**Benchtop XY gantry, 300 × 300 mm**

**Who needs it and why**
- Laboratories and small test lines that move a camera, probe or dispensing head over samples on an optical table.
- They now build such gantries from loose stages and lose days squaring them.

**What it must do**
- Move a tool over 300 × 300 mm in a level plane. The tool reaches down to the bench.
- Carry 200 N, with its centre of gravity up to 40 mm ahead of the mounting face.
- Run at 250 mm/s and reach that speed within 0.2 s under full load.
- Find its own zero position after power-up, and report motor position in steps of 5 µm or finer.

**Size and mass**
- No more than 750 × 550 mm on the table and 260 mm high, without the tool.
- A fixture 400 mm wide and 120 mm high must fit beneath the moving parts.
- No more than 11 kg, so that one person can place it.

**What it must fit**
- Optical table: M6 holes on a 25 mm grid.
- Tool plates: four M6 screws on 50 × 25 mm.
- Existing controller: 48 V supply, up to four two-phase stepper channels at 1.25 A a phase, 5 V for sensors. Each cable ends in a female 15-pin D-sub with jack screws.
- The customer's cable chain, whose end takes two M3 screws 16 mm apart.

**Use**
- Indoors, clean and dry, 15 to 30 °C, eight hours a day.
- No greasing by the user.

**Business**
- 150 gantries a year.
- Parts and assembly below US$2,400 each, for a selling price of about US$7,500.
- Processes and suppliers are open.

**Design reasoning**

**What 200 N does to a small guide**

The load hangs 40 mm ahead of the tool face, so 8 N m arrives with the 200 N. The tool has to reach down to the bench, which asks for an upright face, and the bridge behind it must leave 120 mm free underneath.

The first choice is how to carry the cross axis. One base axis at the side would be cheapest. With the tool at the far end of its travel, though, the lever is about 412 mm: 200 N × 0.412 m = 82 N m. On guide rods 49.4 mm apart, with two rollers a side, that is 835 N a roller. With a base axis under each end, the beam's clamping moment is at most 200 × 175 × 350² / 525² = 15.6 N m, with the load a third of the way across, or 157 N a roller. I take two base axes.

The second could be an idle rail. But accelerating 20.4 kg at 1.25 m/s² takes 25.5 N, and at 412 mm from the driven side this skews the bridge with 10.5 N m, on carriages whose roller axes are only 77.5 mm apart. Both sides get a motor and run in lockstep.

That makes three axes of 300 mm travel. I make them one and the same stage. The cost aim decides this: 450 equal stages a year share one extrusion die, one set of fixtures and one set of spares.

**Placing it on the grid**

The base stages stand 525 mm apart, 21 grid pitches, and are 65 mm wide, so 460 mm stays clear between them. Risers 100 mm high and stages 36 mm to the carriage face put the underside of the bridge at 136 mm.

The cross stage could lie flat, but then its tool face looks up. I stand it on its long edge against two angle brackets, with its carriage facing forward. The brackets' feet point to the rear. Pointing forward, they would reach 65 − 12.7 − 36 = 16.3 mm ahead of the tool face, in the way of a tool that hangs straight down. Two 9.5 mm adapter plates carry the brackets inward from the base carriages, and end 4.2 mm behind the tool face. The top comes to 100 + 36 + 9.5 + 51 + 32.5 = 229 mm.

The plates reach far back for this, so I check their twist. With Y at its end, 157 N pulls 94 mm ahead of the middle of a plate's inner part. Over the 59 mm between carriage and bracket, with the plate taken as 82 mm wide, that gives 14,800 × 59 / (26,000 × 21,900) = 1.5 mrad, or about 0.2 mm at a tool tip on the bench. The brief sets no limit for it.

Each right riser is a sawn 50 × 50 mm slotted profile, 80 mm high, between two equal 10 mm plates. A machined block would do the same at more cost.

In the left risers, two upright leaves of 1 mm stainless steel, 50 mm wide and 66 mm apart, take the profile's place. With profiles on both sides, rollers and risers would have to give when the bridge outgrows the table by 0.09 mm. The four leaves bend sideways at 4 × 200,000 × 50 × 1³ / 80³ = 78 N/mm, so this costs only 7 N. Standing apart, they still hold the clamping moment: with the overhang and the weight I estimate 370 N on one leaf, against 1.3 kN to buckle it. Their screw heads leave 457 mm clear between the risers. The leaves' holes have 0.2 mm of play around each screw, and a cap that sits too high or tilted would load the rollers. So each left riser is screwed together over a loose length of profile, sawn to the same 80 mm as the right ones, which is then drawn out.

**Screw, belt or something finer**

A belt on a pulley with 32 mm a turn, read by a 500-count encoder (2,000 edges), resolves 16 µm, which misses the 5 µm. A screw with 12.7 mm lead gives 6.35 µm and misses too. A 2.54 mm lead needs 5,900 turns a minute for 250 mm/s, beyond the roughly 4,300 at which I estimate this slender screw begins to whirl. A lead of 6.35 mm gives 3.2 µm and needs 2,360 turns a minute.

A ball screw would waste less torque, but a rolled stainless screw with a sprung acetal nut is cheaper and needs no grease. All axes are level, so no brake is needed.

The motor is a NEMA 17 stepper, 48 mm long, 0.55 N m at 2 A. At 1.25 A it has about 0.11 N m left at speed; with a screw efficiency near 0.69 that is 0.11 × 0.69 × 2π / 0.00635 = 75 N, and I rate the axis at 60 N. Y needs about 26 N to accelerate its load. X needs about 31 N, shared by two motors. The rest covers friction and the rotor. At stall the screw can push 0.34 × 0.69 × 2π / 0.00635 = 232 N, against 1.1 kN for the thrust bearings. The coupling is good for 0.35 N m.

**Getting 300 mm of travel into 528 mm**

The table allows 550 mm, so the motor can stay in line with the screw and I avoid a folded belt drive. The body is 410 mm long and the carriage 105 mm, which leaves 300 mm and 2.5 mm of overrun at each end. The carriage has a tunnel along the screw. At home, the whole 20 mm coupling sits inside it and costs no length.

The thrust bearings, a matched pair of 4 × 12 × 4 mm, sit at the far end in a 12.7 mm plate. The motor plate can then be 6.35 mm, and the disc coupling keeps thrust off the motor and takes up the body's growth with heat.

**Body, rods and rollers**

The body is an extruded 6061 channel. Milled from solid bar, more than half the section would become chips. Two hardened 4 mm rods are bonded into milled seats in its walls, and four bought rollers with gothic grooves run between them. Profile rails would carry more, at a higher price three times over.

Two rollers stand on plain pressed-in studs against the datum rod. The other two stand on studs eccentric by 0.3 mm, which close the play and are then locked. The rods project 3.5 mm from each end and dowel both end plates, so bearings and motor line up with the guide itself.

On the cross stage the load's lever to the rods is 40 + 36 − 17 = 59 mm: 11.8 N m, or 119 N a roller along its stud. The base is worse. With Y at its end I add the beam's clamping moment, the forward tip and the weight, and get up to about 250 N of push or 160 N of pull on one stud with the payload at rest. This takes the joints as rigid, which overstates the clamping moment. It also sets the carriage's length: at 65 mm, with the roller axes 37.5 mm apart, the push would be 310 N, which is the roller's static rating, and the ramp would add about 20 N.

**Small pieces**

At these numbers the plates, carriages and brackets are milled from 6061 and anodised. The studs are turned from 42CrMo4. The housing covers are laser-cut 5052, and the one over the leads is bent. The risers' leaves are laser-cut 304 stainless steel. Motors, encoders, screws with nuts, rollers, bearings and couplings are bought.

**Wires and zero**

Each stage ends in a 15-pin D-sub on a small board behind the motor. Four motor leads and three sensor leads run under the side cover; the encoder's five stay inside the housing. The long adapter plate has a tab for the cable chain. A Hall switch in the motor plate sees a magnet in the carriage and trips 1.2 to 2.2 mm before the stop. Of 305 mm, at least 302.8 remain.

**Putting it together square**

The rods are bonded first. The two base bodies are then screwed to their risers, while their channels are still open. The carriage with rollers, screw and nut rolls in, and the eccentrics are set. With the carriage run up to the far plate, the screw centres the nut, whose three screws are tightened through holes in that plate. Motor, encoder and housing follow.

On the risers, the long plate's two dowels are pushed against the side of the right carriage, which squares the bridge. The cross stage rests on four dowels while its screws go in. The left base stage is slid in its slots until both home switches trip together. For service, the end cover draws out with its board and unplugs.

**Check against the brief**

- Travel 300 × 300 mm: met, with 2.5 mm beyond at each end.
- Reaching down to the bench: met. The adapter plates end 4.2 mm behind the tool face, so a tool no wider than the carriage can hang straight down over the whole travel.
- 200 N at 40 mm: to be tested. With Y at its end, forward tip and ramp put (118 + 20) × 37.5 / 77.5 = 67 N on one base roller, where the shorter carriage would give 138 N. With the ramp of Y as well, I estimate about 280 N on it in all, against a static rating of 310 N, which is too close for an estimate. This is the weakest point, and the price of small rollers. Before release the roller loads must be worked out with the real stiffness of the joints, and larger rollers chosen if the margin doesn't hold.
- 250 mm/s: met by calculation, 280 mm/s. Reaching it in 0.2 s: met by calculation for the motors, which have the thrust; open for the rollers, and to be tested with the full load at the ends of Y and a third of the way across. The load's inertia, 25.5 N at 80 mm above the base rods, adds about 10 N to the most loaded roller when X ramps and 25.5 × 80 / (2 × 49.4) = 21 N when Y does, which the 280 N above include.
- Feedback: met, 3.2 µm. Homing: met.
- Size: met, 661 × 528 × 229 mm.
- Fixture room: met, 457 mm wide and 136 mm high.
- Mass: met by estimate, 10.2 kg.
- Table, tool plates, controller and cable chain: met. Tool screws may enter 8 mm at most, and some inner holes are only 3.5 or 4.5 mm deep.
- 15 to 30 °C: met by calculation for screws and bridge, open for the rollers. The aluminium body outgrows the steel screw by about 410 mm × 6 × 10⁻⁶ × 15 = 0.04 mm, and the coupling takes 0.2 mm. The aluminium bridge outgrows a steel table by about 525 mm × 12 × 10⁻⁶ × 15 = 0.09 mm, and the leaves of the left risers give way at 7 N. At 80 mm above the base rods this adds at most 7 × 80 / (2 × 49.4) = 6 N to the roller above, which has only about 30 N to spare, so this share belongs in the roller sum that is still open.
- Eight hours a day without greasing: to be tested, above all the wear of the acetal nut. The channel is open, so this suits clean rooms only.
- Cost: not costed; parts and assembly must be priced against the US$2,400 before release. Three equal stages, the extruded body, the plain lead screw, the track rollers and the profile risers serve it.

No switch guards the far end of travel; the controller's count does, with the end plate behind it.

design.py (build123d, millimetres) builds the pieces and their assembly, and ends with product, the parts list, where each made piece names the folder of its shop programs. Its other words: bodies: what moves as one, the first standing still; joins: how the copies of a body hold; joints: a tree, each at 0 in the pose drawn; stops: copies that meet at the end of a range; couples: gears, screws, belts and cables; cables: drawn only; order: each copy with the way it comes from, and how far; show: about six seconds of the product at work; stands: false if it is held, hung or bolted down; mounted: what a wall, door or bench holds; carries: the load of its use; yearly: how many are made in a year; spec: the ratings, loads, sizes and flows of such a product; drives: what moves each axis; tools: tool points with their payload; unit: two parts of one bought reducer or screw; tolerances: datums, sizes and fits that matter, by piece. Part 1 of 2:

FILE: design.py
"""XY gantry of three equal lead screw stages on four risers, 300 x 300 mm of travel."""
import math

from build123d import *


# Threads: pitch and clearance hole; a blind hole is drilled three pitches deeper than it is tapped
PITCH = {1.6: 0.35, 2: 0.4, 2.5: 0.45, 3: 0.5, 4: 0.7, 6: 1.0, 13: 0.5}
CLEAR = {1.6: 1.8, 2: 2.4, 2.5: 2.9, 3: 3.4, 6: 6.6}
SINK = {2: 4.6, 3: 5.7}
RUN_OUT = 3
LEAD_IN = 0.3
REAM_STOCK, REAM_SHORT = 0.2, 0.5  # a blind reamed hole is drilled this much smaller and deeper
PRESS = 0.02  # interference of dowels
STUD_PRESS = 0.03  # of the roller studs, whose shanks are held to js6 in H7 bores
M6_CBORE, LOW_CBORE_DEEP = 11, 4.5
M3_CBORE, M3_CBORE_DEEP = 6, 3.35
BUTTON_CBORE = 6.2

# Gantry
GRID = 25  # optical table: M6 on a 25 mm grid
SPAN = 525
TRAVEL, OVERRUN = 300, 2.5
X_AT, Y_AT = TRAVEL / 2, 6.5  # where the carriages stand along their stages
RISER_Y = 125
PAYLOAD, PAYLOAD_OUT = 200, 40  # rating: 200 N with 8 N m, that is up to 40 ahead of the tool face

# Riser
FOOT_W, FOOT_L, FOOT_T, FOOT_CORNER = 65, 90, 10, 4
COLUMN, COLUMN_H, COLUMN_R, COLUMN_CORE = 50, 80, 3, 5
COLUMN_THREAD = 13
LEAF_W, LEAF_T, LEAF_SHORT, LEAF_SCREW_Y = 50, 1, 1, (-18, 0, 18)  # the left risers stand on leaves that bend sideways
T_SLOT = [(3.25, 0), (3.25, 2.2), (7.2, 2.2), (7.2, 3.7), (2.8, 8.1)]  # half width, depth
COLUMN_VOID = [(22.8, 3.1), (20.4, 3.1), (15.4, 8.1), (9.7, 8.1)]  # one eighth of the hollow

# Stage body: x across, y toward the motor, z up from the underside
WIDTH, BODY_L, BODY_H = 65, 410, 26.5
CHANNEL, FLOOR, FLOOR_W, LEDGE = 48, 7.5, 32, 10
GROOVE_LOW, GROOVE_HIGH, GROOVE_DEEP = 7.5, 16, 2
WALL_RELIEF, WALL_RELIEF_H = 0.4, 21  # up to this height the extruded walls stand back from the rollers' rims
SLOT_PITCH, SLOT_COUNT, SLOT_PLAY = 50, 7, 6
SLOT_SEAT = 2  # the low heads are tightened to 4 N m, which puts 190 MPa on this seat
AXIS_H = 22
ROD_D, ROD_X, ROD_H = 4, 24.7, 17  # hardened shafting, h6
ROD_SEAT, ROD_SLOPE = 4.04, 30  # a round seat with room for epoxy, whose mouth slopes up into the channel
ROD_OUT, ROD_SOCKET, ROD_SLOT_L, ROD_SLOT_R = 3.5, 4, 5, 1.6  # the rods' ends dowel both end plates
END_SCREW_X, END_SCREW_H = 28.5, (4, 22.5)
END_THREAD = 8

# End plates; like most of what is strung on the screw, they have z along it toward the far end
FAR_T, FAR_H = 12.7, 35
BAND_LOW, BAND_HIGH, BAND_DEEP = 8.5, 29, 0.5
FAR_MOUNT_H, FAR_TOP_X, TOP_THREAD = 16.5, 23, 4
NUT_KEY_HOLE = 3  # lets a 2 mm key through to each screw of the lead nut
BEARING_BORE, BEARING_D, BEARING_W, BEARING_RING = 4, 12, 4, 6.2  # angular contact pair AC4-12 in an H7 seat
SHIELD_D, SHIELD_DEEP = 9.5, 0.3
SHOULDER_BORE, SHOULDER_T = 10, 1
RETAINER_D, RETAINER_BORE, RETAINER_SLOT, RETAINER_SLOT_DEEP = 13, 9.5, 1.5, 0.8  # M13 x 0.5
RETAINER_NOSE, RETAINER_NOSE_T, SEAT_RELIEF = 11.8, 0.5, 0.8
LOCK_NUT_AF, LOCK_NUT_T = 7, 3.2  # ISO 4032 M4
MOTOR_PLATE_T, MOTOR_PLATE_H, MOTOR_TOP_X = 6.35, 43.5, 7.5
KEY_SLOT_W, KEY_SLOT_DEEP = 7, 3
MOTOR_CBORE_DEEP = 2.35
SENSOR_AT, SENSOR_SIZE, SENSOR_T, SENSOR_R = (23.2, 8.4), (13, 7.2), 0.8, 1.5
SENSOR_WALL, SENSOR_PLAY = 1, 0.2
HALL_X, SENSOR_SOCKET_X = -4, 3  # on the sensor board

# Carriage: a table over the walls and a keel in the channel, in the body's coordinates
CARRIAGE, CARRIAGE_T, CARRIAGE_H = 105, 8.5, 27.5  # as wide as the body
KEEL_W, KEEL_L, KEEL_LOW, KEEL_CHAMFER = 43, 98, 8.2, 6
EDGE_HOLE_X = 29
TUNNEL = 14  # takes the nut, and the coupling at home
THREAD_IN_KEEL, THREAD_OVER_TUNNEL, THREAD_OVER_NUT, FACE_RUN_OUT = 8, 4.5, 3.5, 1.5  # blind holes of the tool face
MAGNET_D, MAGNET_T, MAGNET_SEAT = 4, 3, 4.1
MAGNET_SUNK = 0.3  # below the carriage's end, so that the stop never bears on the sensor's wall
MAGNET_X, MAGNET_H = SENSOR_AT[0] + HALL_X, AXIS_H + SENSOR_AT[1]  # in line with the Hall switch

# Track rollers and their studs
ROLLER_BORE, ROLLER_D, ROLLER_W, ROLLER_RIM, ROLLER_RING = 5, 16, 8, 7, 8
ROLLER_REACH, ROLLER_FLANK, ROLLER_ARCH = 9, 35, 2.16  # axis to rod centre; contact angle and radius of the gothic groove
ROLLER_X, ROLLER_Y = ROD_X - ROLLER_REACH, 38.75
POCKET_D, POCKET_NECK = 17.2, 6
STUD_D, STUD_L, STUD_FLANGE, STUD_FLANGE_T, STUD_THREAD, STUD_SHORT = 6, 11, 8, 1, 6.5, 0.3
ECCENTRIC, STUD_KEY, STUD_KEY_DEEP, STUD_PILOT, STUD_PILOT_DEEP = 0.3, 2.5, 2.5, 2.6, 3.5
STUD_GROOVE_DEEP, STUD_GROOVE_FLOOR = 0.8, 1  # with flanks at 45 degrees
LOCK_H, LOCK_X, LOCK_L, LOCK_TIP = 30, 23, 5, 0.4  # set screws of the eccentrics; their thread starts at LOCK_X

# Lead screw, nut and coupling
SCREW_D, LEAD, STARTS = 6.35, 6.35, 4
NUT_CIRCLE, NUT_CORNER, NUT_RECESS = 19.05, 3, 6  # three screws on 3/4 inch; the flange lies in the carriage's front
NUT_D, NUT_L, NUT_FLANGE_T, NUT_THREAD = 13, 25, 3.2, 6
NUT_HOLE, NUT_PLAY = 3.6, 0.4  # the nut can shift 0.3 each way to centre on the screw
NUT_SLEEVE, NUT_FLARE, NUT_FINGER, NUT_SLIT = 10, 11.5, 12, 0.8
NUT_SPRING_AT, NUT_WIRE = (6, 20.5), 1
COLLAR_D, COLLAR_T, NOSE_D, NOSE_T = 14, 3.3, 5.5, 1.3
COUPLING_D, COUPLING_L, COUPLING_HUB, COUPLING_GAP = 13, 20, 6.5, 1
COUPLING_BORE, DISC_T, DISC_SPACER, DISC_SPACER_AT = 5.6, 0.2, 2.4, 4.7
CLAMP_D, CLAMP_L, CLAMP_X, CLAMP_SEAT, CLAMP_SLIT = 1.6, 6, 3.9, 1.9, 0.8
FLAT = 0.5  # depth of the flat on both shafts
SHAFT_PLAY = 0.02

# Motor: NEMA 17 face, four M3 x 4.5 on a 31 square, pilot 22, shaft 5 x 20 with a flat
MOTOR, MOTOR_L, MOTOR_CORNER, MOTOR_CAPS = 42.3, 48, 4.5, (8, 9)
MOTOR_PITCH, PILOT, PILOT_H, SHAFT = 31, 22, 2, 5
SHAFT_L, SHAFT_FLAT_L, REAR_SHAFT_L, REAR_PILOT, MOTOR_THREAD, MOTOR_LEADS_AT = 20, 15, 14, 16, 4.5, 42.6
PILOT_PLAY = 0.05
ENCODER_D, ENCODER_H, ENCODER_EAR_X, ENCODER_EAR_T, ENCODER_LEADS_X = 24, 11, 16.25, 2, -8

# Connector housing
HOUSING_W, HOUSING_H, HOUSING_CORNER = 63, 42.4, 4.5
BACK_T, TUBE_L, LID_T = 5, 39, 2
BACK_CBORE_DEEP = 2.7
TIE_X, TIE_Y = 25, 15.5
REBATE_X, COVER_T, COVER_PLAY = 8, 1.5, 0.2
COVER_EDGE, COVER_NECK, COVER_GAP = 9.5, 20, 1
COVER_SCREW_X, COVER_SCREW_Z = 17.5, (9, 30.5)  # z from the tube's rear end
ROOM_W, ROOM_H, ROOM_CORNER, ROOM_R = 55, 32, 7.5, 6
WIRE_WAY_X, WIRE_WAY_H, WIRE_WAY_R = 21, 16, 3.5

# D-sub, shell size A with 15 pins (IEC 60807-3); jack posts 4-40 UNC
DSUB_POSTS, DSUB_FLANGE, DSUB_SHELL, DSUB_SHELL_H, DSUB_DEEP = 33.3, (39.1, 12.5), (26.1, 9.2), 5.9, 6
DSUB_PITCH, DSUB_ROWS, DSUB_SLANT, DSUB_CUT_OUT = 2.77, 2.84, 10, (27, 10)
POST_D, POST_PITCH, POST_AF, POST_H, POST_L, POST_HOLE = 2.85, 0.635, 4.75, 4.8, 6.35, 3.1

# Connector board and its 2 mm sockets: pins, middle of the pin row
BOARD_SIZE, BOARD_T, BOARD_R = (44, 26), 1.6, 2
SOCKETS = {"Motor": (4, (12, -7.5)), "Encoder": (5, (-11, 9)), "Home": (3, (13, 9))}
PH_PITCH, PH_BODY, PH_OFFSET, PH_HOLE = 2, (3.9, 4.5, 6), -0.55, 0.75  # JST PH
SH_PITCH, SH_BODY, SH_OFFSET = 1, (3, 2.9, 4.25), 0.45  # JST SH
SOCKET_WALL, SOCKET_FLOOR, PLUG_GRIP, PLUG_TIGHT = 0.5, 1.2, 2, 0.04

# Adapter plates: origin over the carriage's middle
PLATE_T, PLATE_CORNER, SHORT_CORNER, PLATE_GAP = 9.5, 5, 1.5, 150
TAB_REACH, TAB_HOLE_X, TAB_HOLE_Y = 100.5, 71, 8
FLARE_X, FLARE_R, PAD_FRONT, PAD_BACK = (38, 55), 10, 12, 88  # the pad's front stays behind the tool face
PLATE_BACK = 50  # over the carriage, short of the motor plate
BRACKET_X, HEEL_Y = 137.5, 19.8  # a bracket's heel: inboard of a base stage, behind the middle of its carriage
DOWEL, DOWEL_X, PLATE_DOWEL_L, PLATE_DOWEL_OUT = 4, 42, 10, 3
SQUARE_DOWEL, SQUARE_DOWEL_Y, SQUARE_DOWEL_L = 3, 29, 16

# Angle bracket: origin at the middle of its heel, foot along y
BRACKET_W, BRACKET_FOOT, BRACKET_T, BRACKET_TOE, BRACKET_SHOULDER = 92, 65, 12.7, 2, 6
BRACKET_H = 72
BRACKET_CBORE_DEEP, CROSS_H, BRACKET_DOWEL_L, BRACKET_DOWEL_OUT = 6.2, 51, 20, 4.5

# Places that follow from the sizes
RISER_H = COLUMN_H + 2 * FOOT_T
FACE_H = CARRIAGE_H + CARRIAGE_T
PLATE_Z = RISER_H + FACE_H
PLATE_IN = (SPAN - PLATE_GAP) / 2
MOTOR_Y = BODY_L / 2 + MOTOR_PLATE_T
BACK_Y = MOTOR_Y + MOTOR_L + BACK_T
TUBE_Y = BACK_Y + TUBE_L
COVER_L = TUBE_Y - MOTOR_Y - COVER_GAP
ROD_L = BODY_L + 2 * ROD_OUT
POCKET_H = ROD_H + ROLLER_W / 2 + STUD_FLANGE_T
STUD_JOURNAL = ROLLER_W - STUD_SHORT
STUD_END = -STUD_FLANGE_T - STUD_JOURNAL
NUT_Y = NUT_RECESS - CARRIAGE / 2
BEARING_END = SHOULDER_T + 2 * BEARING_W
RETAINER_T = FAR_T - BAND_DEEP - BEARING_END
COUPLING_Y = MOTOR_Y - SHAFT_L + COUPLING_HUB  # each shaft ends with its hub
SCREW_Y = COUPLING_Y - COUPLING_L + COUPLING_HUB
SCREW_THREAD = (COUPLING_HUB + 0.5, SCREW_Y + BODY_L / 2 + SHOULDER_T - COLLAR_T)
SCREW_L = SCREW_Y + BODY_L / 2 + FAR_T
REBATE_H = HOUSING_H / 2 - COVER_T


def four(x, y):
    return [(-x, -y), (x, -y), (x, y), (-x, y)]


def polar(radius, angle):
    return radius * math.cos(math.radians(angle)), radius * math.sin(math.radians(angle))


def three(radius):
    return [polar(radius, angle) for angle in (30, 150, 270)]


CORE_HOLES = four(GRID / 2, GRID / 2)
TABLE_HOLES = four(GRID, 1.5 * GRID)
FOOT_TAPS = four(GRID / 2, GRID) + four(GRID / 2, 1.5 * GRID)
LEAF_HOLES = [(x, y) for y in ((FOOT_T - RISER_H) / 2, (RISER_H - FOOT_T) / 2) for x in LEAF_SCREW_Y]
SLOTS = [(x, (k - (SLOT_COUNT - 1) / 2) * SLOT_PITCH) for x in (-GRID / 2, GRID / 2) for k in range(SLOT_COUNT)]
USED_SLOTS = [(x, y) for x, y in SLOTS if abs(y) >= RISER_Y - GRID]
END_SCREWS = [(x, h - AXIS_H) for x in (-END_SCREW_X, END_SCREW_X) for h in END_SCREW_H]
FAR_MOUNTS = [(x, FAR_MOUNT_H - AXIS_H) for x in (-GRID / 2, GRID / 2)]
DATUM_ROD, FREE_ROD = (ROD_X, ROD_H - AXIS_H), (-ROD_X, ROD_H - AXIS_H)
ROD_MOUTH = polar(1, ROD_SLOPE)
MOTOR_HOLES = four(MOTOR_PITCH / 2, MOTOR_PITCH / 2)
TIE_HOLES = four(TIE_X, TIE_Y)
ENCODER_HOLES = [(-ENCODER_EAR_X, 0), (ENCODER_EAR_X, 0)]
POST_HOLES = [(-DSUB_POSTS / 2, 0), (DSUB_POSTS / 2, 0)]
DSUB_PINS = [((k - (n - 1) / 2) * DSUB_PITCH, y) for n, y in ((8, -DSUB_ROWS / 2), (7, DSUB_ROWS / 2)) for k in range(n)]
STUDS = four(ROLLER_X, ROLLER_Y)
NUT_SCREWS = three(NUT_CIRCLE / 2)
CARRIAGE_M6 = [(i * GRID / 2, k * GRID / 2) for i in range(-2, 3) for k in range(-2, 3)]
CARRIAGE_M3 = [(i * GRID / 2, k * GRID / 4) for i in range(-2, 3) for k in (-3, -1, 1, 3) if abs(i * k) != 3] + four(EDGE_HOLE_X, ROLLER_Y)
PLATE_SCREWS = four(GRID, GRID / 2)
TAB_HOLES = [(TAB_HOLE_X, -TAB_HOLE_Y), (TAB_HOLE_X, TAB_HOLE_Y)]
SQUARE_DOWELS = [((WIDTH + SQUARE_DOWEL) / 2, y) for y in (-SQUARE_DOWEL_Y, SQUARE_DOWEL_Y)]
BRACKET_HOLES = [(x, BRACKET_FOOT / 2 + y) for x, y in PLATE_SCREWS]
BRACKET_TAPS = [(x, CROSS_H + z) for x, z in PLATE_SCREWS]
BRACKET_DOWELS = [(x, CROSS_H - (WIDTH + DOWEL) / 2) for x in (-DOWEL_X, DOWEL_X)]


def face_threads(holes):
    """The holes of the tool face by their depth: through beside the keel, blind over it, so that no screw reaches nut or coupling."""
    groups = {}
    for x, y in holes:
        if abs(x) > KEEL_W / 2:
            deep = CARRIAGE_T
        elif y == -GRID:
            deep = THREAD_OVER_NUT
        else:
            deep = THREAD_IN_KEEL if x else THREAD_OVER_TUNNEL
        groups.setdefault(deep, []).append((x, y))
    return groups


def pad_holes(inward):
    return [(inward * BRACKET_X + x, HEEL_Y + y) for x, y in BRACKET_HOLES]


def pad_dowels(inward):
    return [(inward * BRACKET_X + x, HEEL_Y - DOWEL / 2) for x in (-DOWEL_X, DOWEL_X)]


def pin_row(count, pitch, at=(0, 0)):
    return [(at[0] + (k - (count - 1) / 2) * pitch, at[1]) for k in range(count)]


# Outlines: corners (x, y) or (x, y, radius), counter-clockwise
def both_sides(right):
    return right + [(-c[0], *c[1:]) for c in reversed(right)]


def both_halves(upper):
    return upper + [(c[0], -c[1], *c[2:]) for c in reversed(upper)]


def octagon(w, h, corner, *radius):
    x, y = w / 2, h / 2
    return both_sides([(x - corner, -y, *radius), (x, corner - y, *radius), (x, y - corner, *radius), (x - corner, y, *radius)])


def d_shape(w, h, radius):
    lean = math.tan(math.radians(DSUB_SLANT))
    wide = w / 2 + radius * lean
    return both_sides([(wide, -h / 2, radius), (wide - h * lean, h / 2, radius)])


SIDE_NOTCH = [(WIDTH / 2, GROOVE_LOW - 0.5 - AXIS_H), (WIDTH / 2 - GROOVE_DEEP, GROOVE_LOW + 1.5 - AXIS_H, 2.5),
              (WIDTH / 2 - GROOVE_DEEP, GROOVE_HIGH - 1 - AXIS_H, 2.5), (WIDTH / 2, GROOVE_HIGH + 1 - AXIS_H)]
BODY_SECTION = both_sides([
    (WIDTH / 2, 0, 0.5), (WIDTH / 2, GROOVE_LOW, 0.5), (WIDTH / 2 - GROOVE_DEEP, GROOVE_LOW, 0.5),
    (WIDTH / 2 - GROOVE_DEEP, GROOVE_HIGH, 0.5), (WIDTH / 2, GROOVE_HIGH, 0.5), (WIDTH / 2, BODY_H, 0.5),
    (CHANNEL / 2, BODY_H, 0.5), (CHANNEL / 2, WALL_RELIEF_H + WALL_RELIEF, 0.5), (CHANNEL / 2 + WALL_RELIEF, WALL_RELIEF_H, 0.5),
    (CHANNEL / 2 + WALL_RELIEF, LEDGE, 0.5), (FLOOR_W / 2 + LEDGE - FLOOR, LEDGE, 1), (FLOOR_W / 2, FLOOR, 1)])
KEEL_SECTION = both_sides([(KEEL_W / 2 - KEEL_CHAMFER, KEEL_LOW), (KEEL_W / 2, KEEL_LOW + KEEL_CHAMFER), (KEEL_W / 2, CARRIAGE_H)])
ROD_SLOT = [(FREE_ROD[0] + x, FREE_ROD[1] + y, ROD_SLOT_R) for x, y in four(ROD_SLOT_L / 2, ROD_D / 2)]
HOUSING_OUTLINE = both_halves([
    (HOUSING_W / 2 - COVER_T - COVER_PLAY, REBATE_H - HOUSING_CORNER + 0.4),
    (HOUSING_W / 2 - COVER_T - COVER_PLAY - HOUSING_CORNER + 0.4, REBATE_H), (REBATE_X, REBATE_H), (REBATE_X, HOUSING_H / 2),
    (HOUSING_CORNER - HOUSING_W / 2, HOUSING_H / 2), (-HOUSING_W / 2, HOUSING_H / 2 - HOUSING_CORNER)])
ROOM_OUTLINE = octagon(ROOM_W, ROOM_H, ROOM_CORNER, ROOM_R)
LID_OUTLINE = octagon(HOUSING_W, HOUSING_H, HOUSING_CORNER)
LID_CUT_OUT = d_shape(*DSUB_CUT_OUT, 3)


def end_plate_outline(height):
    return both_sides([(WIDTH / 2, -AXIS_H), *SIDE_NOTCH, (WIDTH / 2, height - AXIS_H)])


def nut_outline(play=0):
    radius = NUT_CORNER + play
    return [(x, y, radius) for x, y in three(NUT_CIRCLE / 2 + 2 * radius)]


def adapter_outline(inward, reach, corner):
    y, c = WIDTH / 2, PLATE_CORNER
    corners = [(-reach, corner - y), (corner - reach, -y), (FLARE_X[0], -y, FLARE_R), (FLARE_X[1], -PAD_FRONT, FLARE_R),
               (PLATE_IN - c, -PAD_FRONT), (PLATE_IN, c - PAD_FRONT), (PLATE_IN, PAD_BACK - c), (PLATE_IN - c, PAD_BACK),
               (FLARE_X[1], PAD_BACK, FLARE_R), (FLARE_X[0], PLATE_BACK, FLARE_R), (corner - reach, PLATE_BACK), (-reach, PLATE_BACK - corner)]
    return [(inward * p[0], *p[1:]) for p in corners][::inward]


SHORT_OUTLINE = adapter_outline(1, WIDTH / 2, SHORT_CORNER)
LONG_OUTLINE = adapter_outline(-1, TAB_REACH, PLATE_CORNER)


def outline(corners, plane=Plane.XY):
    """A sketch through the corners, rounded where they have a radius."""
    with BuildSketch(plane) as sketch:
        with BuildLine():
            Polyline(*[c[:2] for c in corners], close=True)
        make_face()
        for x, y, radius in [c for c in corners if len(c) == 3]:
            fillet(sketch.vertices().sort_by_distance((x, y, 0))[0], radius)
    return sketch.sketch


def turned(profile):
    """Revolves (radius, z) corners about z."""
    revolve(outline(profile, Plane.XZ), Axis.Z)


def on_face(z, points, up=1):
    """Places for holes in the face at height z that looks up or down."""
    return Locations(*[Location((x, y, z), (0 if up > 0 else 180, 0, 0)) for x, y in points])


def blind_thread(d, deep, run_out=None):
    Hole(d / 2, deep)
    Hole((d - PITCH[d]) / 2, deep + (run_out or RUN_OUT * PITCH[d]))


def seat(d, deep):
    """A fitting bore with its lead-in."""
    CounterSinkHole(d / 2, d / 2 + LEAD_IN, deep, 90)


def blind_seat(d, deep):
    """A reamed bore that ends in its drill's point."""
    r = (d - REAM_STOCK) / 2
    seat(d, deep)
    Hole(r, deep + REAM_SHORT)
    with Locations((0, 0, -deep - REAM_SHORT)):
        Cone(0, r, r * math.tan(math.radians(20)), align=(Align.CENTER, Align.CENTER, Align.MAX), mode=Mode.SUBTRACT)


# ---------------------------------------------------------------- risers
def make_riser_plate():
    """Foot and cap alike; z = 0 lies on the column."""
    with BuildPart() as plate:
        extrude(outline(octagon(FOOT_W, FOOT_L, FOOT_CORNER)), FOOT_T)
        with on_face(FOOT_T, CORE_HOLES):
            CounterBoreHole(CLEAR[6] / 2, M6_CBORE / 2, LOW_CBORE_DEEP)
        with on_face(FOOT_T, TABLE_HOLES):
            Hole(CLEAR[6] / 2)
        with Locations(*[Location((s * FOOT_W / 2, y, FOOT_T / 2), (0, 90 * s, 0)) for s in (-1, 1) for y in LEAF_SCREW_Y]):
            blind_thread(3, END_THREAD)
        with on_face(FOOT_T, FOOT_TAPS):
            Hole(6 / 2)
    return plate.part


def make_riser_leaf():
    """Two of them join foot and cap of a left riser; z = 0 lies on the plates' edges."""
    with BuildPart() as leaf:
        Box(LEAF_W, RISER_H - 2 * LEAF_SHORT, LEAF_T, align=(Align.CENTER, Align.CENTER, Align.MIN))
        with on_face(LEAF_T, LEAF_HOLES):
            Hole(CLEAR[3] / 2)
    return leaf.part


def column_section():
    slot = outline(both_sides([(t, COLUMN / 2 - d) for t, d in reversed(T_SLOT)]))
    quarter = COLUMN_VOID + [(y, x) for x, y in reversed(COLUMN_VOID)]
    void = outline([(x, y, 0.5) for x, y in both_halves(quarter + [(-x, y) for x, y in reversed(quarter)])])
    with BuildSketch() as section:
        RectangleRounded(COLUMN, COLUMN, COLUMN_R)
        for angle in (0, 90, 180, 270):
            for x in (-GRID / 2, GRID / 2):
                add(Rot(0, 0, angle) * Pos(x, 0) * slot, mode=Mode.SUBTRACT)
        add(void, mode=Mode.SUBTRACT)
        with Locations(*CORE_HOLES):
            Circle(COLUMN_CORE / 2, mode=Mode.SUBTRACT)
    return section.sketch


def make_riser_column():
    with BuildPart() as column:
        extrude(column_section(), COLUMN_H)
        for z, up in ((COLUMN_H, 1), (0, -1)):
            with on_face(z, CORE_HOLES, up):
                Hole(6 / 2, COLUMN_THREAD)
    return column.part


# ---------------------------------------------------------------- stage frame
def make_stage_body():
    with BuildPart() as body:
        extrude(outline(BODY_SECTION, Plane.XZ), BODY_L / 2, both=True)
        with BuildSketch(Plane.XZ):  # seats of the guide rods
            for side in (1, -1):
                with Locations(Pos(side * ROD_X, ROD_H) * Rot(0, 0, -side * ROD_SLOPE) * Pos(-side * ROD_D / 2, 0)):
                    SlotCenterToCenter(ROD_D, ROD_SEAT)
        extrude(amount=BODY_L / 2, both=True, mode=Mode.SUBTRACT)
        for width, z in ((CLEAR[6], 0), (M6_CBORE, SLOT_SEAT)):
            with BuildSketch(Plane.XY.offset(z)):
                with Locations(*SLOTS):
                    SlotCenterToCenter(SLOT_PLAY, width, rotation=90)
            extrude(amount=LEDGE + 1 - z, mode=Mode.SUBTRACT)
        for end in (-1, 1):
            with Locations(*[Location((x, end * BODY_L / 2, AXIS_H + y), (-90 * end, 0, 0)) for x, y in END_SCREWS]):
                blind_thread(3, END_THREAD)
    return body.part


def make_guide_rod():
    """Bonded into its seat; a spreader bar presses both rods home while the epoxy cures."""
    with BuildPart() as rod:
        Cylinder(ROD_D / 2, ROD_L)
        chamfer(rod.edges().filter_by(GeomType.CIRCLE), LEAD_IN)
    return rod.part


def rod_sockets(z, up):
    """An H7 hole on the datum rod and a slot on the other put an end plate's bore in line with the guide."""
    with on_face(z, [DATUM_ROD], up):
        blind_seat(ROD_D, ROD_SOCKET)
    extrude(outline(ROD_SLOT, Plane.XY.offset(z)), -up * ROD_SOCKET, mode=Mode.SUBTRACT)


def make_far_plate():
    """Holds the bearing pair between a shoulder and the retainer; z = 0 lies on the body."""
    with BuildPart() as plate:
        extrude(outline(end_plate_outline(FAR_H)), FAR_T)
        with Locations((0, BAND_LOW - AXIS_H, FAR_T)):
            Box(WIDTH, BAND_HIGH - BAND_LOW, BAND_DEEP, align=(Align.CENTER, Align.MIN, Align.MAX), mode=Mode.SUBTRACT)
        with on_face(FAR_T - BAND_DEEP, [(0, 0)]):
            Hole(SHOULDER_BORE / 2)
            blind_thread(RETAINER_D, RETAINER_T, SEAT_RELIEF)
        with on_face(BEARING_END - SEAT_RELIEF, [(0, 0)]):
            CounterSinkHole(BEARING_D / 2, (RETAINER_D - PITCH[RETAINER_D]) / 2, 2 * BEARING_W - SEAT_RELIEF, 90)
        rod_sockets(0, -1)
        with on_face(FAR_T, END_SCREWS):
            CounterBoreHole(CLEAR[3] / 2, M3_CBORE / 2, M3_CBORE_DEEP)
        with on_face(FAR_T, FAR_MOUNTS):
            Hole(6 / 2)
        with on_face(FAR_T, NUT_SCREWS):
            Hole(NUT_KEY_HOLE / 2)
        with Locations(*[Location((x, FAR_H - AXIS_H, FAR_T / 2), (-90, 0, 0)) for x in (-FAR_TOP_X, FAR_TOP_X)]):
            blind_thread(3, TOP_THREAD)
    return plate.part


def make_motor_plate():
    """z = 0 lies on the motor."""
    with BuildPart() as plate:
        extrude(outline(end_plate_outline(MOTOR_PLATE_H)), MOTOR_PLATE_T)
        with on_face(0, [(0, 0)], -1):
            seat(PILOT, MOTOR_PLATE_T)
        rod_sockets(MOTOR_PLATE_T, 1)
        with on_face(0, END_SCREWS, -1):
            CounterBoreHole(CLEAR[3] / 2, M3_CBORE / 2, M3_CBORE_DEEP)
        with on_face(MOTOR_PLATE_T, MOTOR_HOLES):
            CounterBoreHole(CLEAR[3] / 2, BUTTON_CBORE / 2, MOTOR_CBORE_DEEP)
        with Locations((0, 0, MOTOR_PLATE_T)):
            Box(KEY_SLOT_W, MOTOR_PLATE_H, KEY_SLOT_DEEP, align=(Align.CENTER, Align.MIN, Align.MAX), mode=Mode.SUBTRACT)
        with BuildSketch():  # pocket for the home sensor
            with Locations(SENSOR_AT):
                RectangleRounded(*[s + 2 * SENSOR_PLAY for s in SENSOR_SIZE], SENSOR_R + SENSOR_PLAY)
        extrude(amount=MOTOR_PLATE_T - SENSOR_WALL, mode=Mode.SUBTRACT)
        with Locations(*[Location((x, MOTOR_PLATE_H - AXIS_H, MOTOR_PLATE_T / 2), (-90, 0, 0)) for x in (-MOTOR_TOP_X, MOTOR_TOP_X)]):
            blind_thread(2, TOP_THREAD)
    return plate.part


# ---------------------------------------------------------------- carriage
def make_carriage():
    """The tool face has M6 on a 12.5 grid, of which 50 x 25 take the adapter plates; screws go in 8 at most."""
    nut_seat = Plane.XZ.shift_origin((0, 0, AXIS_H)).offset(-NUT_Y)
    with BuildPart() as carriage:
        extrude(outline(four(WIDTH / 2, CARRIAGE / 2), Plane.XY.offset(CARRIAGE_H)), CARRIAGE_T)
        extrude(outline(KEEL_SECTION, Plane.XZ), KEEL_L / 2, both=True)
        extrude(outline(nut_outline(NUT_PLAY), nut_seat), NUT_RECESS, mode=Mode.SUBTRACT)
        with Locations(nut_seat):
            Hole(TUNNEL / 2)
            with Locations(*NUT_SCREWS):
                blind_thread(3, NUT_THREAD)
        with BuildSketch(Plane.XY.offset(KEEL_LOW)):  # pockets of the rollers
            with Locations(*STUDS):
                Circle(POCKET_D / 2)
            with Locations((0, -ROLLER_Y), (0, ROLLER_Y)):
                Rectangle(2 * ROLLER_X, POCKET_NECK)
        extrude(amount=POCKET_H - KEEL_LOW, mode=Mode.SUBTRACT)
        with on_face(POCKET_H, STUDS, -1):
            blind_seat(STUD_D, STUD_L + STUD_SHORT)
        with on_face(FACE_H, STUDS):  # for the key of the eccentrics, and to press the plain studs out
            Hole(CLEAR[3] / 2, CARRIAGE_T)
        for d, holes in ((6, CARRIAGE_M6), (3, CARRIAGE_M3)):
            for deep, points in face_threads(holes).items():
                with on_face(FACE_H, points):
                    blind_thread(d, deep, FACE_RUN_OUT)
        with Locations(*[Location((-WIDTH / 2, y, LOCK_H), (0, -90, 0)) for y in (-ROLLER_Y, ROLLER_Y)]):
            CounterBoreHole(3 / 2, CLEAR[3] / 2, WIDTH / 2 - LOCK_X, WIDTH / 2 - ROLLER_X)
        with Locations(Location((MAGNET_X, CARRIAGE / 2, MAGNET_H), (-90, 0, 0))):
            Hole(MAGNET_SEAT / 2, MAGNET_T + MAGNET_SUNK)
    return carriage.part


def stud(shank, throw):
    """z = 0 lies on the pocket's roof; the journal stands off the shank by throw along x, and is tapped for the roller's screw."""
    r, fit = shank / 2, (ROLLER_BORE - SHAFT_PLAY) / 2
    turned([(0, -STUD_FLANGE_T), (STUD_FLANGE / 2, -STUD_FLANGE_T), (STUD_FLANGE / 2, 0), (r, 0), (r, STUD_L - LEAD_IN), (r - LEAD_IN, STUD_L), (0, STUD_L)])
    journal = [(0, STUD_END), (fit - LEAD_IN, STUD_END), (fit, STUD_END + LEAD_IN), (fit, -STUD_FLANGE_T), (0, -STUD_FLANGE_T)]
    revolve(Pos(throw, 0, 0) * outline(journal, Plane.XZ), Axis((throw, 0, 0), (0, 0, 1)))
    with on_face(STUD_END, [(throw, 0)], -1):
        blind_thread(3, STUD_THREAD)


def make_roller_stud():
    """Pressed into the carriage on the side of the datum rod."""
    with BuildPart() as pin:
        stud(STUD_D + STUD_PRESS, 0)
    return pin.part


def make_eccentric_stud():
    """Turned with a straight key through the tool face, it presses its roller on the rod.
    A set screw from the carriage's side locks it, and draws it up by the upper flank of its groove."""
    r, z, deep = (STUD_D - SHAFT_PLAY) / 2, LOCK_H - POCKET_H, STUD_GROOVE_DEEP
    groove = [(r, z + deep), (r - deep, z), (r - deep, z - STUD_GROOVE_FLOOR), (r, z - STUD_GROOVE_FLOOR - deep)]
    with BuildPart() as pin:
        stud(2 * r, ECCENTRIC)
        revolve(outline(groove, Plane.XZ), Axis.Z, mode=Mode.SUBTRACT)
        with on_face(STUD_L, [(0, 0)]):
            Hole(STUD_PILOT / 2, STUD_PILOT_DEEP)
        with BuildSketch(Plane.XY.offset(STUD_L)):
            RegularPolygon(STUD_KEY / 2, 6, major_radius=False)
        extrude(amount=-STUD_KEY_DEEP, mode=Mode.SUBTRACT)
    return pin.part


def make_roller_inner():
    with BuildPart() as ring:
        Cylinder(ROLLER_RING / 2, ROLLER_W)
        Hole(ROLLER_BORE / 2)
    return ring.part


def make_roller_outer():
    """Two arcs, a little wider than the rod, make its groove."""
    bore, r, z = ROLLER_RING / 2 + 0.04, ROLLER_D / 2, ROLLER_RIM / 2
    out, up = polar(ROLLER_ARCH - ROD_D / 2, ROLLER_FLANK)
    with BuildPart() as ring:
        turned([(bore, -z), (r - 0.3, -z), (r, 0.3 - z), (r, z - 0.3), (r - 0.3, z), (bore, z)])
        with BuildSketch(Plane.XZ):
            for side, mode in ((1, Mode.ADD), (-1, Mode.INTERSECT)):
                with Locations((ROLLER_REACH + out, side * up)):
                    Circle(ROLLER_ARCH, mode=mode)
        revolve(axis=Axis.Z, mode=Mode.SUBTRACT)
    return ring.part


def make_magnet():
    """Glued in with its north pole outward."""
    with BuildPart() as magnet:
        Cylinder(MAGNET_D / 2, MAGNET_T, align=(Align.CENTER, Align.CENTER, Align.MIN))
        chamfer(magnet.edges().filter_by(GeomType.CIRCLE), 0.15)
    return magnet.part


# ---------------------------------------------------------------- screw drive
def shaft_flat(d, z, length):
    with Locations((0, d / 2 - FLAT, z)):
        Box(d, d, length, align=(Align.CENTER, Align.MIN, Align.MIN), mode=Mode.SUBTRACT)


def make_lead_screw():
    """Bought with its ends machined: a journal for the coupling, with a flat to hold it by, and one with an M4 end for the bearings."""
    r, fit = BEARING_BORE / 2, (BEARING_BORE - SHAFT_PLAY) / 2
    with BuildPart() as screw:
        turned([(0, 0), (fit - LEAD_IN, 0), (fit, LEAD_IN), (fit, SCREW_THREAD[0]), (SCREW_D / 2, SCREW_THREAD[0]),
                (SCREW_D / 2, SCREW_THREAD[1]), (r, SCREW_THREAD[1]), (r, SCREW_L - LEAD_IN), (r - LEAD_IN, SCREW_L), (0, SCREW_L)])
        shaft_flat(BEARING_BORE, 0, COUPLING_HUB)
    return screw.part


def make_lead_nut():
    """Anti-backlash nut: its slit end flares, and is closed on the screw by the sprung collar; z = 0 is the flange's outer face."""
    with BuildPart() as nut:
        extrude(outline(nut_outline()), NUT_FLANGE_T)
        turned([(0, 0), (NUT_D / 2, 0), (NUT_D / 2, NUT_SPRING_AT[0]), (NUT_SLEEVE / 2, NUT_SPRING_AT[0]), (NUT_SLEEVE / 2, NUT_SPRING_AT[1]),
                (NUT_FLARE / 2, NUT_L), (0, NUT_L)])
        with Locations((0, 0, NUT_L)):
            Hole(SCREW_D / 2)
            with PolarLocations(0, 3):
                Box(NUT_D, NUT_SLIT, NUT_FINGER, align=(Align.MIN, Align.CENTER, Align.MAX), mode=Mode.SUBTRACT)
        with on_face(NUT_FLANGE_T, NUT_SCREWS):
            Hole(NUT_HOLE / 2)
    return nut.part


def make_nut_collar():
    with BuildPart() as collar:
        turned([(NUT_SLEEVE / 2, NUT_SPRING_AT[1]), (NUT_D / 2, NUT_SPRING_AT[1]), (NUT_D / 2, NUT_L - 0.3), (NUT_D / 2 - 0.3, NUT_L), (NUT_FLARE / 2, NUT_L)])
    return collar.part


def make_nut_spring():
    rise = NUT_SPRING_AT[1] - NUT_SPRING_AT[0] - NUT_WIRE
    with BuildPart() as spring:
        with BuildLine():
            coil = Helix(rise / 4, rise, (NUT_SLEEVE + NUT_WIRE) / 2 + 0.2, center=(0, 0, NUT_SPRING_AT[0] + NUT_WIRE / 2))
        with BuildSketch(Plane(coil @ 0, z_dir=coil % 0)):
            Circle(NUT_WIRE / 2)
        sweep(path=coil, is_frenet=True)
    return spring.part


def make_bearing_inner():
    with BuildPart() as ring:
        Cylinder(BEARING_RING / 2, BEARING_W, align=(Align.CENTER, Align.CENTER, Align.MIN))
        Hole(BEARING_BORE / 2)
    return ring.part


def make_bearing_outer():
    """The pair's preload is ground into its faces: both inner and both outer rings are clamped solid."""
    bore, r, shield = BEARING_RING / 2 + 0.04, BEARING_D / 2, SHIELD_D / 2
    lower = [(bore, SHIELD_DEEP), (shield, SHIELD_DEEP), (shield, 0), (r - 0.15, 0), (r, 0.15)]
    with BuildPart() as ring:
        turned(lower + [(x, BEARING_W - z) for x, z in reversed(lower)])
    return ring.part


def make_thrust_collar():
    """Its nose, on z = 0, bears on the bearing's inner ring only."""
    bore, r = BEARING_BORE / 2, COLLAR_D / 2
    with BuildPart() as collar:
        turned([(bore, 0), (NOSE_D / 2, 0), (NOSE_D / 2, NOSE_T), (r, NOSE_T), (r, COLLAR_T - 0.5), (r - 0.5, COLLAR_T), (bore, COLLAR_T)])
    return collar.part


def make_bearing_retainer():
    """Its nose, on z = 0, clamps the outer rings on the far plate's shoulder; tightened to 2 N m."""
    bore, r, nose = RETAINER_BORE / 2, RETAINER_D / 2, RETAINER_NOSE / 2
    with BuildPart() as ring:
        turned([(bore, 0), (nose, 0), (nose, RETAINER_NOSE_T), (r - LEAD_IN, RETAINER_NOSE_T), (r, RETAINER_NOSE_T + LEAD_IN),
                (r, RETAINER_T - LEAD_IN), (r - LEAD_IN, RETAINER_T), (bore, RETAINER_T)])
        with Locations((0, 0, RETAINER_T)):
            Box(RETAINER_D, RETAINER_SLOT, 2 * RETAINER_SLOT_DEEP, mode=Mode.SUBTRACT)
    return ring.part


HUBS = [(COUPLING_HUB / 2, SHAFT), (COUPLING_L - COUPLING_HUB / 2, BEARING_BORE)]  # middle, bore


def make_coupling():
    """Two clamp hubs and a ring; the steel disc in each gap is held on one side at two points, on the other at two between them.
    z = 0 is the motor's end."""
    r, inset = COUPLING_D / 2, COUPLING_HUB + COUPLING_GAP / 2
    with BuildPart() as coupling:
        with Locations((0, 0, COUPLING_L / 2)):
            Cylinder(r, COUPLING_L - 2 * (COUPLING_HUB + COUPLING_GAP))
        for z, to_hub in ((inset, -1), (COUPLING_L - inset, 1)):
            with Locations((0, 0, z)):
                Cylinder(r - LEAD_IN, DISC_T)
            for side, angle in ((to_hub, 90), (-to_hub, 0)):
                with Locations((0, 0, z + side * COUPLING_GAP / 4)), PolarLocations(DISC_SPACER_AT, 2, angle):
                    Cylinder(DISC_SPACER / 2, COUPLING_GAP / 2)
        Hole(COUPLING_BORE / 2, COUPLING_L)
        for z, bore in HUBS:
            with Locations((0, 0, z)):
                Cylinder(r, COUPLING_HUB)
                Hole(bore / 2, COUPLING_HUB / 2)
                Box(r, CLAMP_SLIT, COUPLING_HUB, align=(Align.MIN, Align.CENTER, Align.CENTER), mode=Mode.SUBTRACT)
            with Locations(Location((CLAMP_X, r, z), (-90, 0, 0))):
                CounterBoreHole(CLEAR[CLAMP_D] / 2, CLAMP_D, r - CLAMP_SEAT, r)
                Hole(CLAMP_D / 2, COUPLING_D)
    return coupling.part


# ---------------------------------------------------------------- motor and encoder
def make_motor_caps():
    """z = 0 is the front face; the leads leave the rear cap at +x."""
    with BuildPart() as caps:
        for z, thick, pilot, up in ((0, MOTOR_CAPS[0], PILOT, 1), (-MOTOR_L, MOTOR_CAPS[1], REAR_PILOT, -1)):
            extrude(outline(octagon(MOTOR, MOTOR, MOTOR_CORNER), Plane.XY.offset(z)), -up * thick)
            r = (pilot - PILOT_PLAY) / 2
            turned([(0, z), (r, z), (r, z + up * (PILOT_H - LEAD_IN)), (r - LEAD_IN, z + up * PILOT_H), (0, z + up * PILOT_H)])
            with on_face(z, MOTOR_HOLES, up):
                Hole(3 / 2, MOTOR_THREAD)
        Hole(SHAFT / 2 + 0.04)
    return caps.part


def make_motor_stator():
    with BuildPart() as stator:
        extrude(outline(octagon(MOTOR - 0.3, MOTOR - 0.3, MOTOR_CORNER + 0.3), Plane.XY.offset(-MOTOR_CAPS[0])), sum(MOTOR_CAPS) - MOTOR_L)
        Hole(SHAFT / 2 + 0.04)
    return stator.part


def make_motor_shaft():
    with BuildPart() as shaft:
        with Locations((0, 0, SHAFT_L)):
            Cylinder((SHAFT - SHAFT_PLAY) / 2, SHAFT_L + MOTOR_L + REAR_SHAFT_L, align=(Align.CENTER, Align.CENTER, Align.MAX))
        chamfer(shaft.edges().filter_by(GeomType.CIRCLE), LEAD_IN)
        shaft_flat(SHAFT, SHAFT_L - SHAFT_FLAT_L, SHAFT_FLAT_L)
    return shaft.part


def make_encoder_case():
    """z = 0 lies on the back plate."""
    r = ENCODER_D / 2
    with BuildPart() as case:
        with BuildSketch():
            SlotCenterToCenter(2 * ENCODER_EAR_X, 6.5)
        extrude(amount=-ENCODER_EAR_T)
        turned([(0, 0), (r, 0), (r, 1 - ENCODER_H), (r - 1, -ENCODER_H), (0, -ENCODER_H)])
        with Locations((0, 0, -1.5)):
            Hole(r - 1.5, ENCODER_H - 2.7)
        Hole(SHAFT / 2 + 1, 2)
        with on_face(0, ENCODER_HOLES):
            Hole(CLEAR[2.5] / 2)
    return case.part


def make_encoder_disc():
    bore = (SHAFT - SHAFT_PLAY) / 2
    with BuildPart() as disc:
        turned([(bore, -8.5), (4, -8.5), (4, -4), (9, -4), (9, -3.4), (4, -3.4), (4, -2.5), (bore, -2.5)])
    return disc.part


# ---------------------------------------------------------------- connector housing
def make_back_plate():
    """z = 0 is the rear face, under tube and encoder."""
    with BuildPart() as plate:
        extrude(outline(HOUSING_OUTLINE), BACK_T)
        with BuildSketch():  # way for the leads
            with Locations((WIRE_WAY_X, 0)):
                RectangleRounded(HOUSING_W, WIRE_WAY_H, WIRE_WAY_R, align=(Align.MIN, Align.CENTER))
        extrude(amount=BACK_T, mode=Mode.SUBTRACT)
        with on_face(BACK_T, [(0, 0)]):
            seat(REAR_PILOT, BACK_T)
        with on_face(0, MOTOR_HOLES, -1):
            CounterBoreHole(CLEAR[3] / 2, BUTTON_CBORE / 2, BACK_CBORE_DEEP)
        with on_face(BACK_T, TIE_HOLES):
            Hole(3 / 2)
        with on_face(BACK_T, ENCODER_HOLES):
            Hole(2.5 / 2)
    return plate.part


def cover_screw_places(height):
    return [Location((COVER_SCREW_X, side * height, z), (-90 * side, 0, 0)) for side in (1, -1) for z in COVER_SCREW_Z]


def make_housing_tube():
    """z = 0 is the rear end."""
    with BuildPart() as tube:
        extrude(outline(HOUSING_OUTLINE), TUBE_L)
        extrude(outline(ROOM_OUTLINE), TUBE_L, mode=Mode.SUBTRACT)
        with on_face(TUBE_L, TIE_HOLES):
            Hole(CLEAR[3] / 2)
        with Locations(*cover_screw_places(REBATE_H)):
            Hole(2 / 2, HOUSING_H / 4)
    return tube.part


def make_end_cover():
    """z = 0 is the outer face; the cut-out takes a D-sub of shell size A from behind."""
    with BuildPart() as cover:
        extrude(outline(LID_OUTLINE), LID_T)
        extrude(outline(LID_CUT_OUT), LID_T, mode=Mode.SUBTRACT)
        with on_face(0, POST_HOLES, -1):
            Hole(POST_HOLE / 2)
        with on_face(0, TIE_HOLES, -1):
            CounterSinkHole(CLEAR[3] / 2, SINK[3] / 2, LID_T, 90)
    return cover.part


def make_side_cover():
    """Runs from the end cover to the motor plate over the leads; bent to an inside radius of one thickness."""
    x, y, c, t = HOUSING_W / 2, HOUSING_H / 2, HOUSING_CORNER, COVER_T
    shift = t * math.tan(math.radians(22.5))
    outer = both_halves([(COVER_EDGE, y), (x - c, y, 2 * t), (x, y - c, 2 * t)])
    inner = both_halves([(COVER_EDGE, y - t), (x - c - shift, y - t, t), (x - t, y - c - shift, t)])
    with BuildPart() as cover:
        extrude(outline(outer + inner[::-1]), COVER_L, dir=(0, 0, 1))
        with Locations((COVER_NECK, 0, TUBE_L + BACK_T)):
            Box(HOUSING_W, HOUSING_H, COVER_L, align=(Align.MAX, Align.CENTER, Align.MIN), mode=Mode.SUBTRACT)
        with Locations(*cover_screw_places(y)):
            CounterSinkHole(CLEAR[2] / 2, SINK[2] / 2, t, 90)
    return cover.part


def make_connector_board():
    """The D-sub stands on its underside."""
    with BuildPart() as board:
        with BuildSketch():
            RectangleRounded(*BOARD_SIZE, BOARD_R)
        extrude(amount=BOARD_T)
        with on_face(BOARD_T, POST_HOLES):
            Hole(3.2 / 2)
        with on_face(BOARD_T, DSUB_PINS):
            Hole(1 / 2)
        with on_face(BOARD_T, [p for count, at in SOCKETS.values() for p in pin_row(count, PH_PITCH, at)]):
            Hole(PH_HOLE / 2)
    return board.part


def make_sensor_board():
    with BuildPart() as board:
        with BuildSketch():
            RectangleRounded(*SENSOR_SIZE, SENSOR_R)
        extrude(amount=SENSOR_T)
    return board.part


def make_dsub():
    """z = 0 is the flange's front face."""
    with BuildPart() as plug:
        with BuildSketch():
            RectangleRounded(*DSUB_FLANGE, 1)
        extrude(amount=0.8)
        extrude(outline(d_shape(*DSUB_SHELL, 2.8)), -DSUB_SHELL_H)
        extrude(outline(d_shape(DSUB_SHELL[0] - 0.85, DSUB_SHELL[1] - 0.85, 2.4)), -DSUB_SHELL_H, mode=Mode.SUBTRACT)
        extrude(outline(d_shape(*DSUB_SHELL, 2.8)), DSUB_DEEP)
        for points, d, low, high in ((DSUB_PINS, 1, 0.7 - DSUB_SHELL_H, 0), (DSUB_PINS, 0.7, DSUB_DEEP, DSUB_DEEP + 3),
                                     (POST_HOLES, 5.5, 0, DSUB_DEEP), (POST_HOLES, 3.1, DSUB_DEEP, DSUB_DEEP + 3)):
            with on_face(low, points):
                Cylinder(d / 2, high - low, align=(Align.CENTER, Align.CENTER, Align.MIN))
        with on_face(0, POST_HOLES, -1):
            Hole(POST_D / 2, DSUB_DEEP - 0.5)
    return plug.part


def make_jack_post():
    with BuildPart() as post:
        with BuildSketch():
            RegularPolygon(POST_AF / 2, 6, major_radius=False)
        extrude(amount=POST_H)
        Cylinder(POST_D / 2, POST_L, align=(Align.CENTER, Align.CENTER, Align.MAX))
        with Locations((0, 0, POST_H)):
            Hole(POST_D / 2, POST_H - 1)
    return post.part


def wire_socket(count, pitch, body, offset, tails):
    """A shrouded header with a key slot; origin at the middle of its pin row."""
    long = (count - 1) * pitch + body[0]
    with BuildPart() as socket:
        with Locations((0, offset, 0)):
            Box(long, body[1], body[2], align=(Align.CENTER, Align.CENTER, Align.MIN))
        with Locations((0, offset, SOCKET_FLOOR)):
            Box(long - 2 * SOCKET_WALL, body[1] - 2 * SOCKET_WALL, body[2], align=(Align.CENTER, Align.CENTER, Align.MIN), mode=Mode.SUBTRACT)
            Box(pitch, body[1], body[2], align=(Align.CENTER, Align.MIN, Align.MIN), mode=Mode.SUBTRACT)
        if tails:
            with Locations(*pin_row(count, pitch)):
                Cylinder(0.3, tails, align=(Align.CENTER, Align.CENTER, Align.MAX))
    return socket.part


def wire_plug(count, pitch, body, offset):
    long = (count - 1) * pitch + body[0]
    with BuildPart() as plug:
        with Locations((0, offset, SOCKET_FLOOR)):
            Box(long - 2 * SOCKET_WALL + PLUG_TIGHT, body[1] - 2 * SOCKET_WALL + PLUG_TIGHT, body[2] - SOCKET_FLOOR, align=(Align.CENTER, Align.CENTER, Align.MIN))
            Box(pitch - 0.2, body[1] / 2, body[2] - SOCKET_FLOOR, align=(Align.CENTER, Align.MIN, Align.MIN))
        with Locations((0, offset, body[2])):
            Box(long, body[1], PLUG_GRIP, align=(Align.CENTER, Align.CENTER, Align.MIN))
    return plug.part


def make_board_socket(name):
    return wire_socket(SOCKETS[name][0], PH_PITCH, PH_BODY, PH_OFFSET, 3.4)


def make_board_plug(name):
    return wire_plug(SOCKETS[name][0], PH_PITCH, PH_BODY, PH_OFFSET)


def make_sensor_socket():
    return wire_socket(3, SH_PITCH, SH_BODY, SH_OFFSET, 0)


def make_sensor_plug():
    return wire_plug(3, SH_PITCH, SH_BODY, SH_OFFSET)

# ---------------------------------------------------------------- bridge
def adapter_plate(corners, inward):
    extrude(outline(corners), PLATE_T)
    with on_face(PLATE_T, PLATE_SCREWS):
        CounterBoreHole(CLEAR[6] / 2, M6_CBORE / 2, LOW_CBORE_DEEP)
    with on_face(PLATE_T, pad_holes(inward)):
        Hole(6 / 2)
    with on_face(PLATE_T, pad_dowels(inward)):
        seat(DOWEL - PRESS, PLATE_T)


def make_short_plate():
    with BuildPart() as plate:
        adapter_plate(SHORT_OUTLINE, 1)
    return plate.part


def make_long_plate():
    """Its two lower dowels square the bridge on the carriage; the tab takes a cable chain."""
    with BuildPart() as plate:
        adapter_plate(LONG_OUTLINE, -1)
        with on_face(PLATE_T, SQUARE_DOWELS):
            seat(SQUARE_DOWEL - PRESS, PLATE_T)
        with on_face(PLATE_T, TAB_HOLES):
            Hole(3 / 2)
    return plate.part


FOOT_OUTLINE = both_sides([(BRACKET_W / 2, 0), (BRACKET_W / 2, BRACKET_FOOT - BRACKET_TOE), (BRACKET_W / 2 - BRACKET_TOE, BRACKET_FOOT)])
UPRIGHT_OUTLINE = both_sides([(BRACKET_W / 2, 0), (BRACKET_W / 2, BRACKET_H - BRACKET_SHOULDER), (BRACKET_W / 2 - BRACKET_SHOULDER, BRACKET_H)])


def make_angle_bracket():
    with BuildPart() as bracket:
        extrude(outline(FOOT_OUTLINE), BRACKET_T)
        extrude(outline(UPRIGHT_OUTLINE, Plane.XZ), BRACKET_T, dir=(0, 1, 0))
        with on_face(BRACKET_T, BRACKET_HOLES):
            CounterBoreHole(CLEAR[6] / 2, M6_CBORE / 2, BRACKET_CBORE_DEEP, BRACKET_T)
        with Locations(Plane.XZ):
            with Locations(*BRACKET_TAPS):
                Hole(6 / 2, BRACKET_T)
            with Locations(*BRACKET_DOWELS):
                seat(DOWEL - PRESS, BRACKET_T)
    return bracket.part


# ---------------------------------------------------------------- fasteners
def socket_screw(d, length, head, key):
    """head: (radius, z) corners from the shank outward and up; key: across flats."""
    top, tip = head[-1][1], 0.12 * d
    with BuildPart() as screw:
        turned([(0, -length), (d / 2 - tip, -length), (d / 2, tip - length), *head, (0, top)])
        with BuildSketch(Plane.XY.offset(top)):
            RegularPolygon(key / 2, 6, major_radius=False)
        extrude(amount=-0.55 * (top - head[0][1]), mode=Mode.SUBTRACT)
    return screw.part


def make_cap_screw(d, length, low=False):
    """ISO 4762, or DIN 7984 with the low head."""
    across, high, key = (10, 4, 4) if low else {1.6: (3, 1.6, 1.5), 3: (5.5, 3, 2.5), 6: (10, 6, 5)}[d]
    r, edge = across / 2, high / 12
    return socket_screw(d, length, [(d / 2, 0), (r, 0), (r, high - edge), (r - edge, high)], key)


def make_button_screw(d, length, flange=False):
    """ISO 7380-1, or ISO 7380-2 with the flange."""
    r, high, key = {2.5: (2.35, 1.4, 1.5), 3: (2.85, 1.65, 2)}[d]
    rim = [(3.45, 0), (3.45, 0.6), (2.5, 0.6)] if flange else [(r, 0), (r, 0.25)]
    return socket_screw(d, length, [(d / 2, 0), *rim, (0.75 * r, 0.72 * high, r / 2), (0.45 * r, high)], key)


def make_sunk_screw(d, length):
    """ISO 10642 in M2, DIN 965 in M3."""
    r, key = {2: (2.24, 1.3), 3: (2.8, 2)}[d]
    return socket_screw(d, length, [(d / 2, d / 2 - r), (r, 0)], key)


def make_set_screw(d, length):
    """ISO 4027, with a cone point; z = 0 is its top."""
    with BuildPart() as screw:
        turned([(0, -length), (LOCK_TIP / 2, -length), (d / 2, (d - LOCK_TIP) / 2 - length), (d / 2, 0), (0, 0)])
        with BuildSketch():
            RegularPolygon(d / 4, 6, major_radius=False)
        extrude(amount=-0.4 * length, mode=Mode.SUBTRACT)
    return screw.part


def make_lock_nut():
    """Clamps both inner rings on the thrust collar; tightened to 1 N m."""
    bore, flat = BEARING_BORE / 2, LOCK_NUT_AF / 2
    with BuildPart() as nut:
        with BuildSketch():
            RegularPolygon(flat, 6, major_radius=False)
        extrude(amount=LOCK_NUT_T)
        blank = [(bore, 0), (flat, 0), (flat + 1, 0.8), (flat + 1, LOCK_NUT_T - 0.8), (flat, LOCK_NUT_T), (bore, LOCK_NUT_T)]
        revolve(outline(blank, Plane.XZ), Axis.Z, mode=Mode.INTERSECT)
    return nut.part


def make_dowel(d, length):
    with BuildPart() as pin:
        Cylinder(d / 2, length, align=(Align.CENTER, Align.CENTER, Align.MIN))
        chamfer(pin.edges().filter_by(GeomType.CIRCLE), d / 10)
    return pin.part


# ---------------------------------------------------------------- places
# Stage 1 is X1 on the right, 2 is X2 on the left, 3 is the cross stage on its edge
STAGES = [Pos(SPAN / 2, 0, RISER_H), Pos(-SPAN / 2, 0, RISER_H),
          Plane((0, X_AT + HEEL_Y, PLATE_Z + PLATE_T + CROSS_H), x_dir=(0, 0, -1), z_dir=(0, -1, 0)).location]
CARRIAGES = [stage * Pos(0, y, 0) for stage, y in zip(STAGES, (X_AT, X_AT, Y_AT))]
RISERS = [Pos(x, y, 0) for x in (SPAN / 2, -SPAN / 2) for y in (-RISER_Y, RISER_Y)]
LEAVES = [Plane((s * FOOT_W / 2, 0, RISER_H / 2), x_dir=(0, s, 0), z_dir=(s, 0, 0)).location for s in (-1, 1)]
PLATES = {-1: Pos(SPAN / 2, X_AT, PLATE_Z), 1: Pos(-SPAN / 2, X_AT, PLATE_Z)}  # by the way that points inboard
BRACKETS = [plate * Pos(inward * BRACKET_X, HEEL_Y, PLATE_T) for inward, plate in PLATES.items()]
FLIP = Rot(180, 0, 0)
RISER_PLATES = [riser * place for riser in RISERS for place in (Pos(0, 0, FOOT_T) * FLIP, Pos(0, 0, FOOT_T + COLUMN_H))]
ROLLERS = [(ROLLER_X, -ROLLER_Y), (ROLLER_X, ROLLER_Y), (-ROLLER_X, -ROLLER_Y - ECCENTRIC), (-ROLLER_X, ROLLER_Y + ECCENTRIC)]


def axial(y):
    """On the screw's axis at y, with z toward the far end."""
    return Pos(0, y, AXIS_H) * Rot(90, 0, 0)
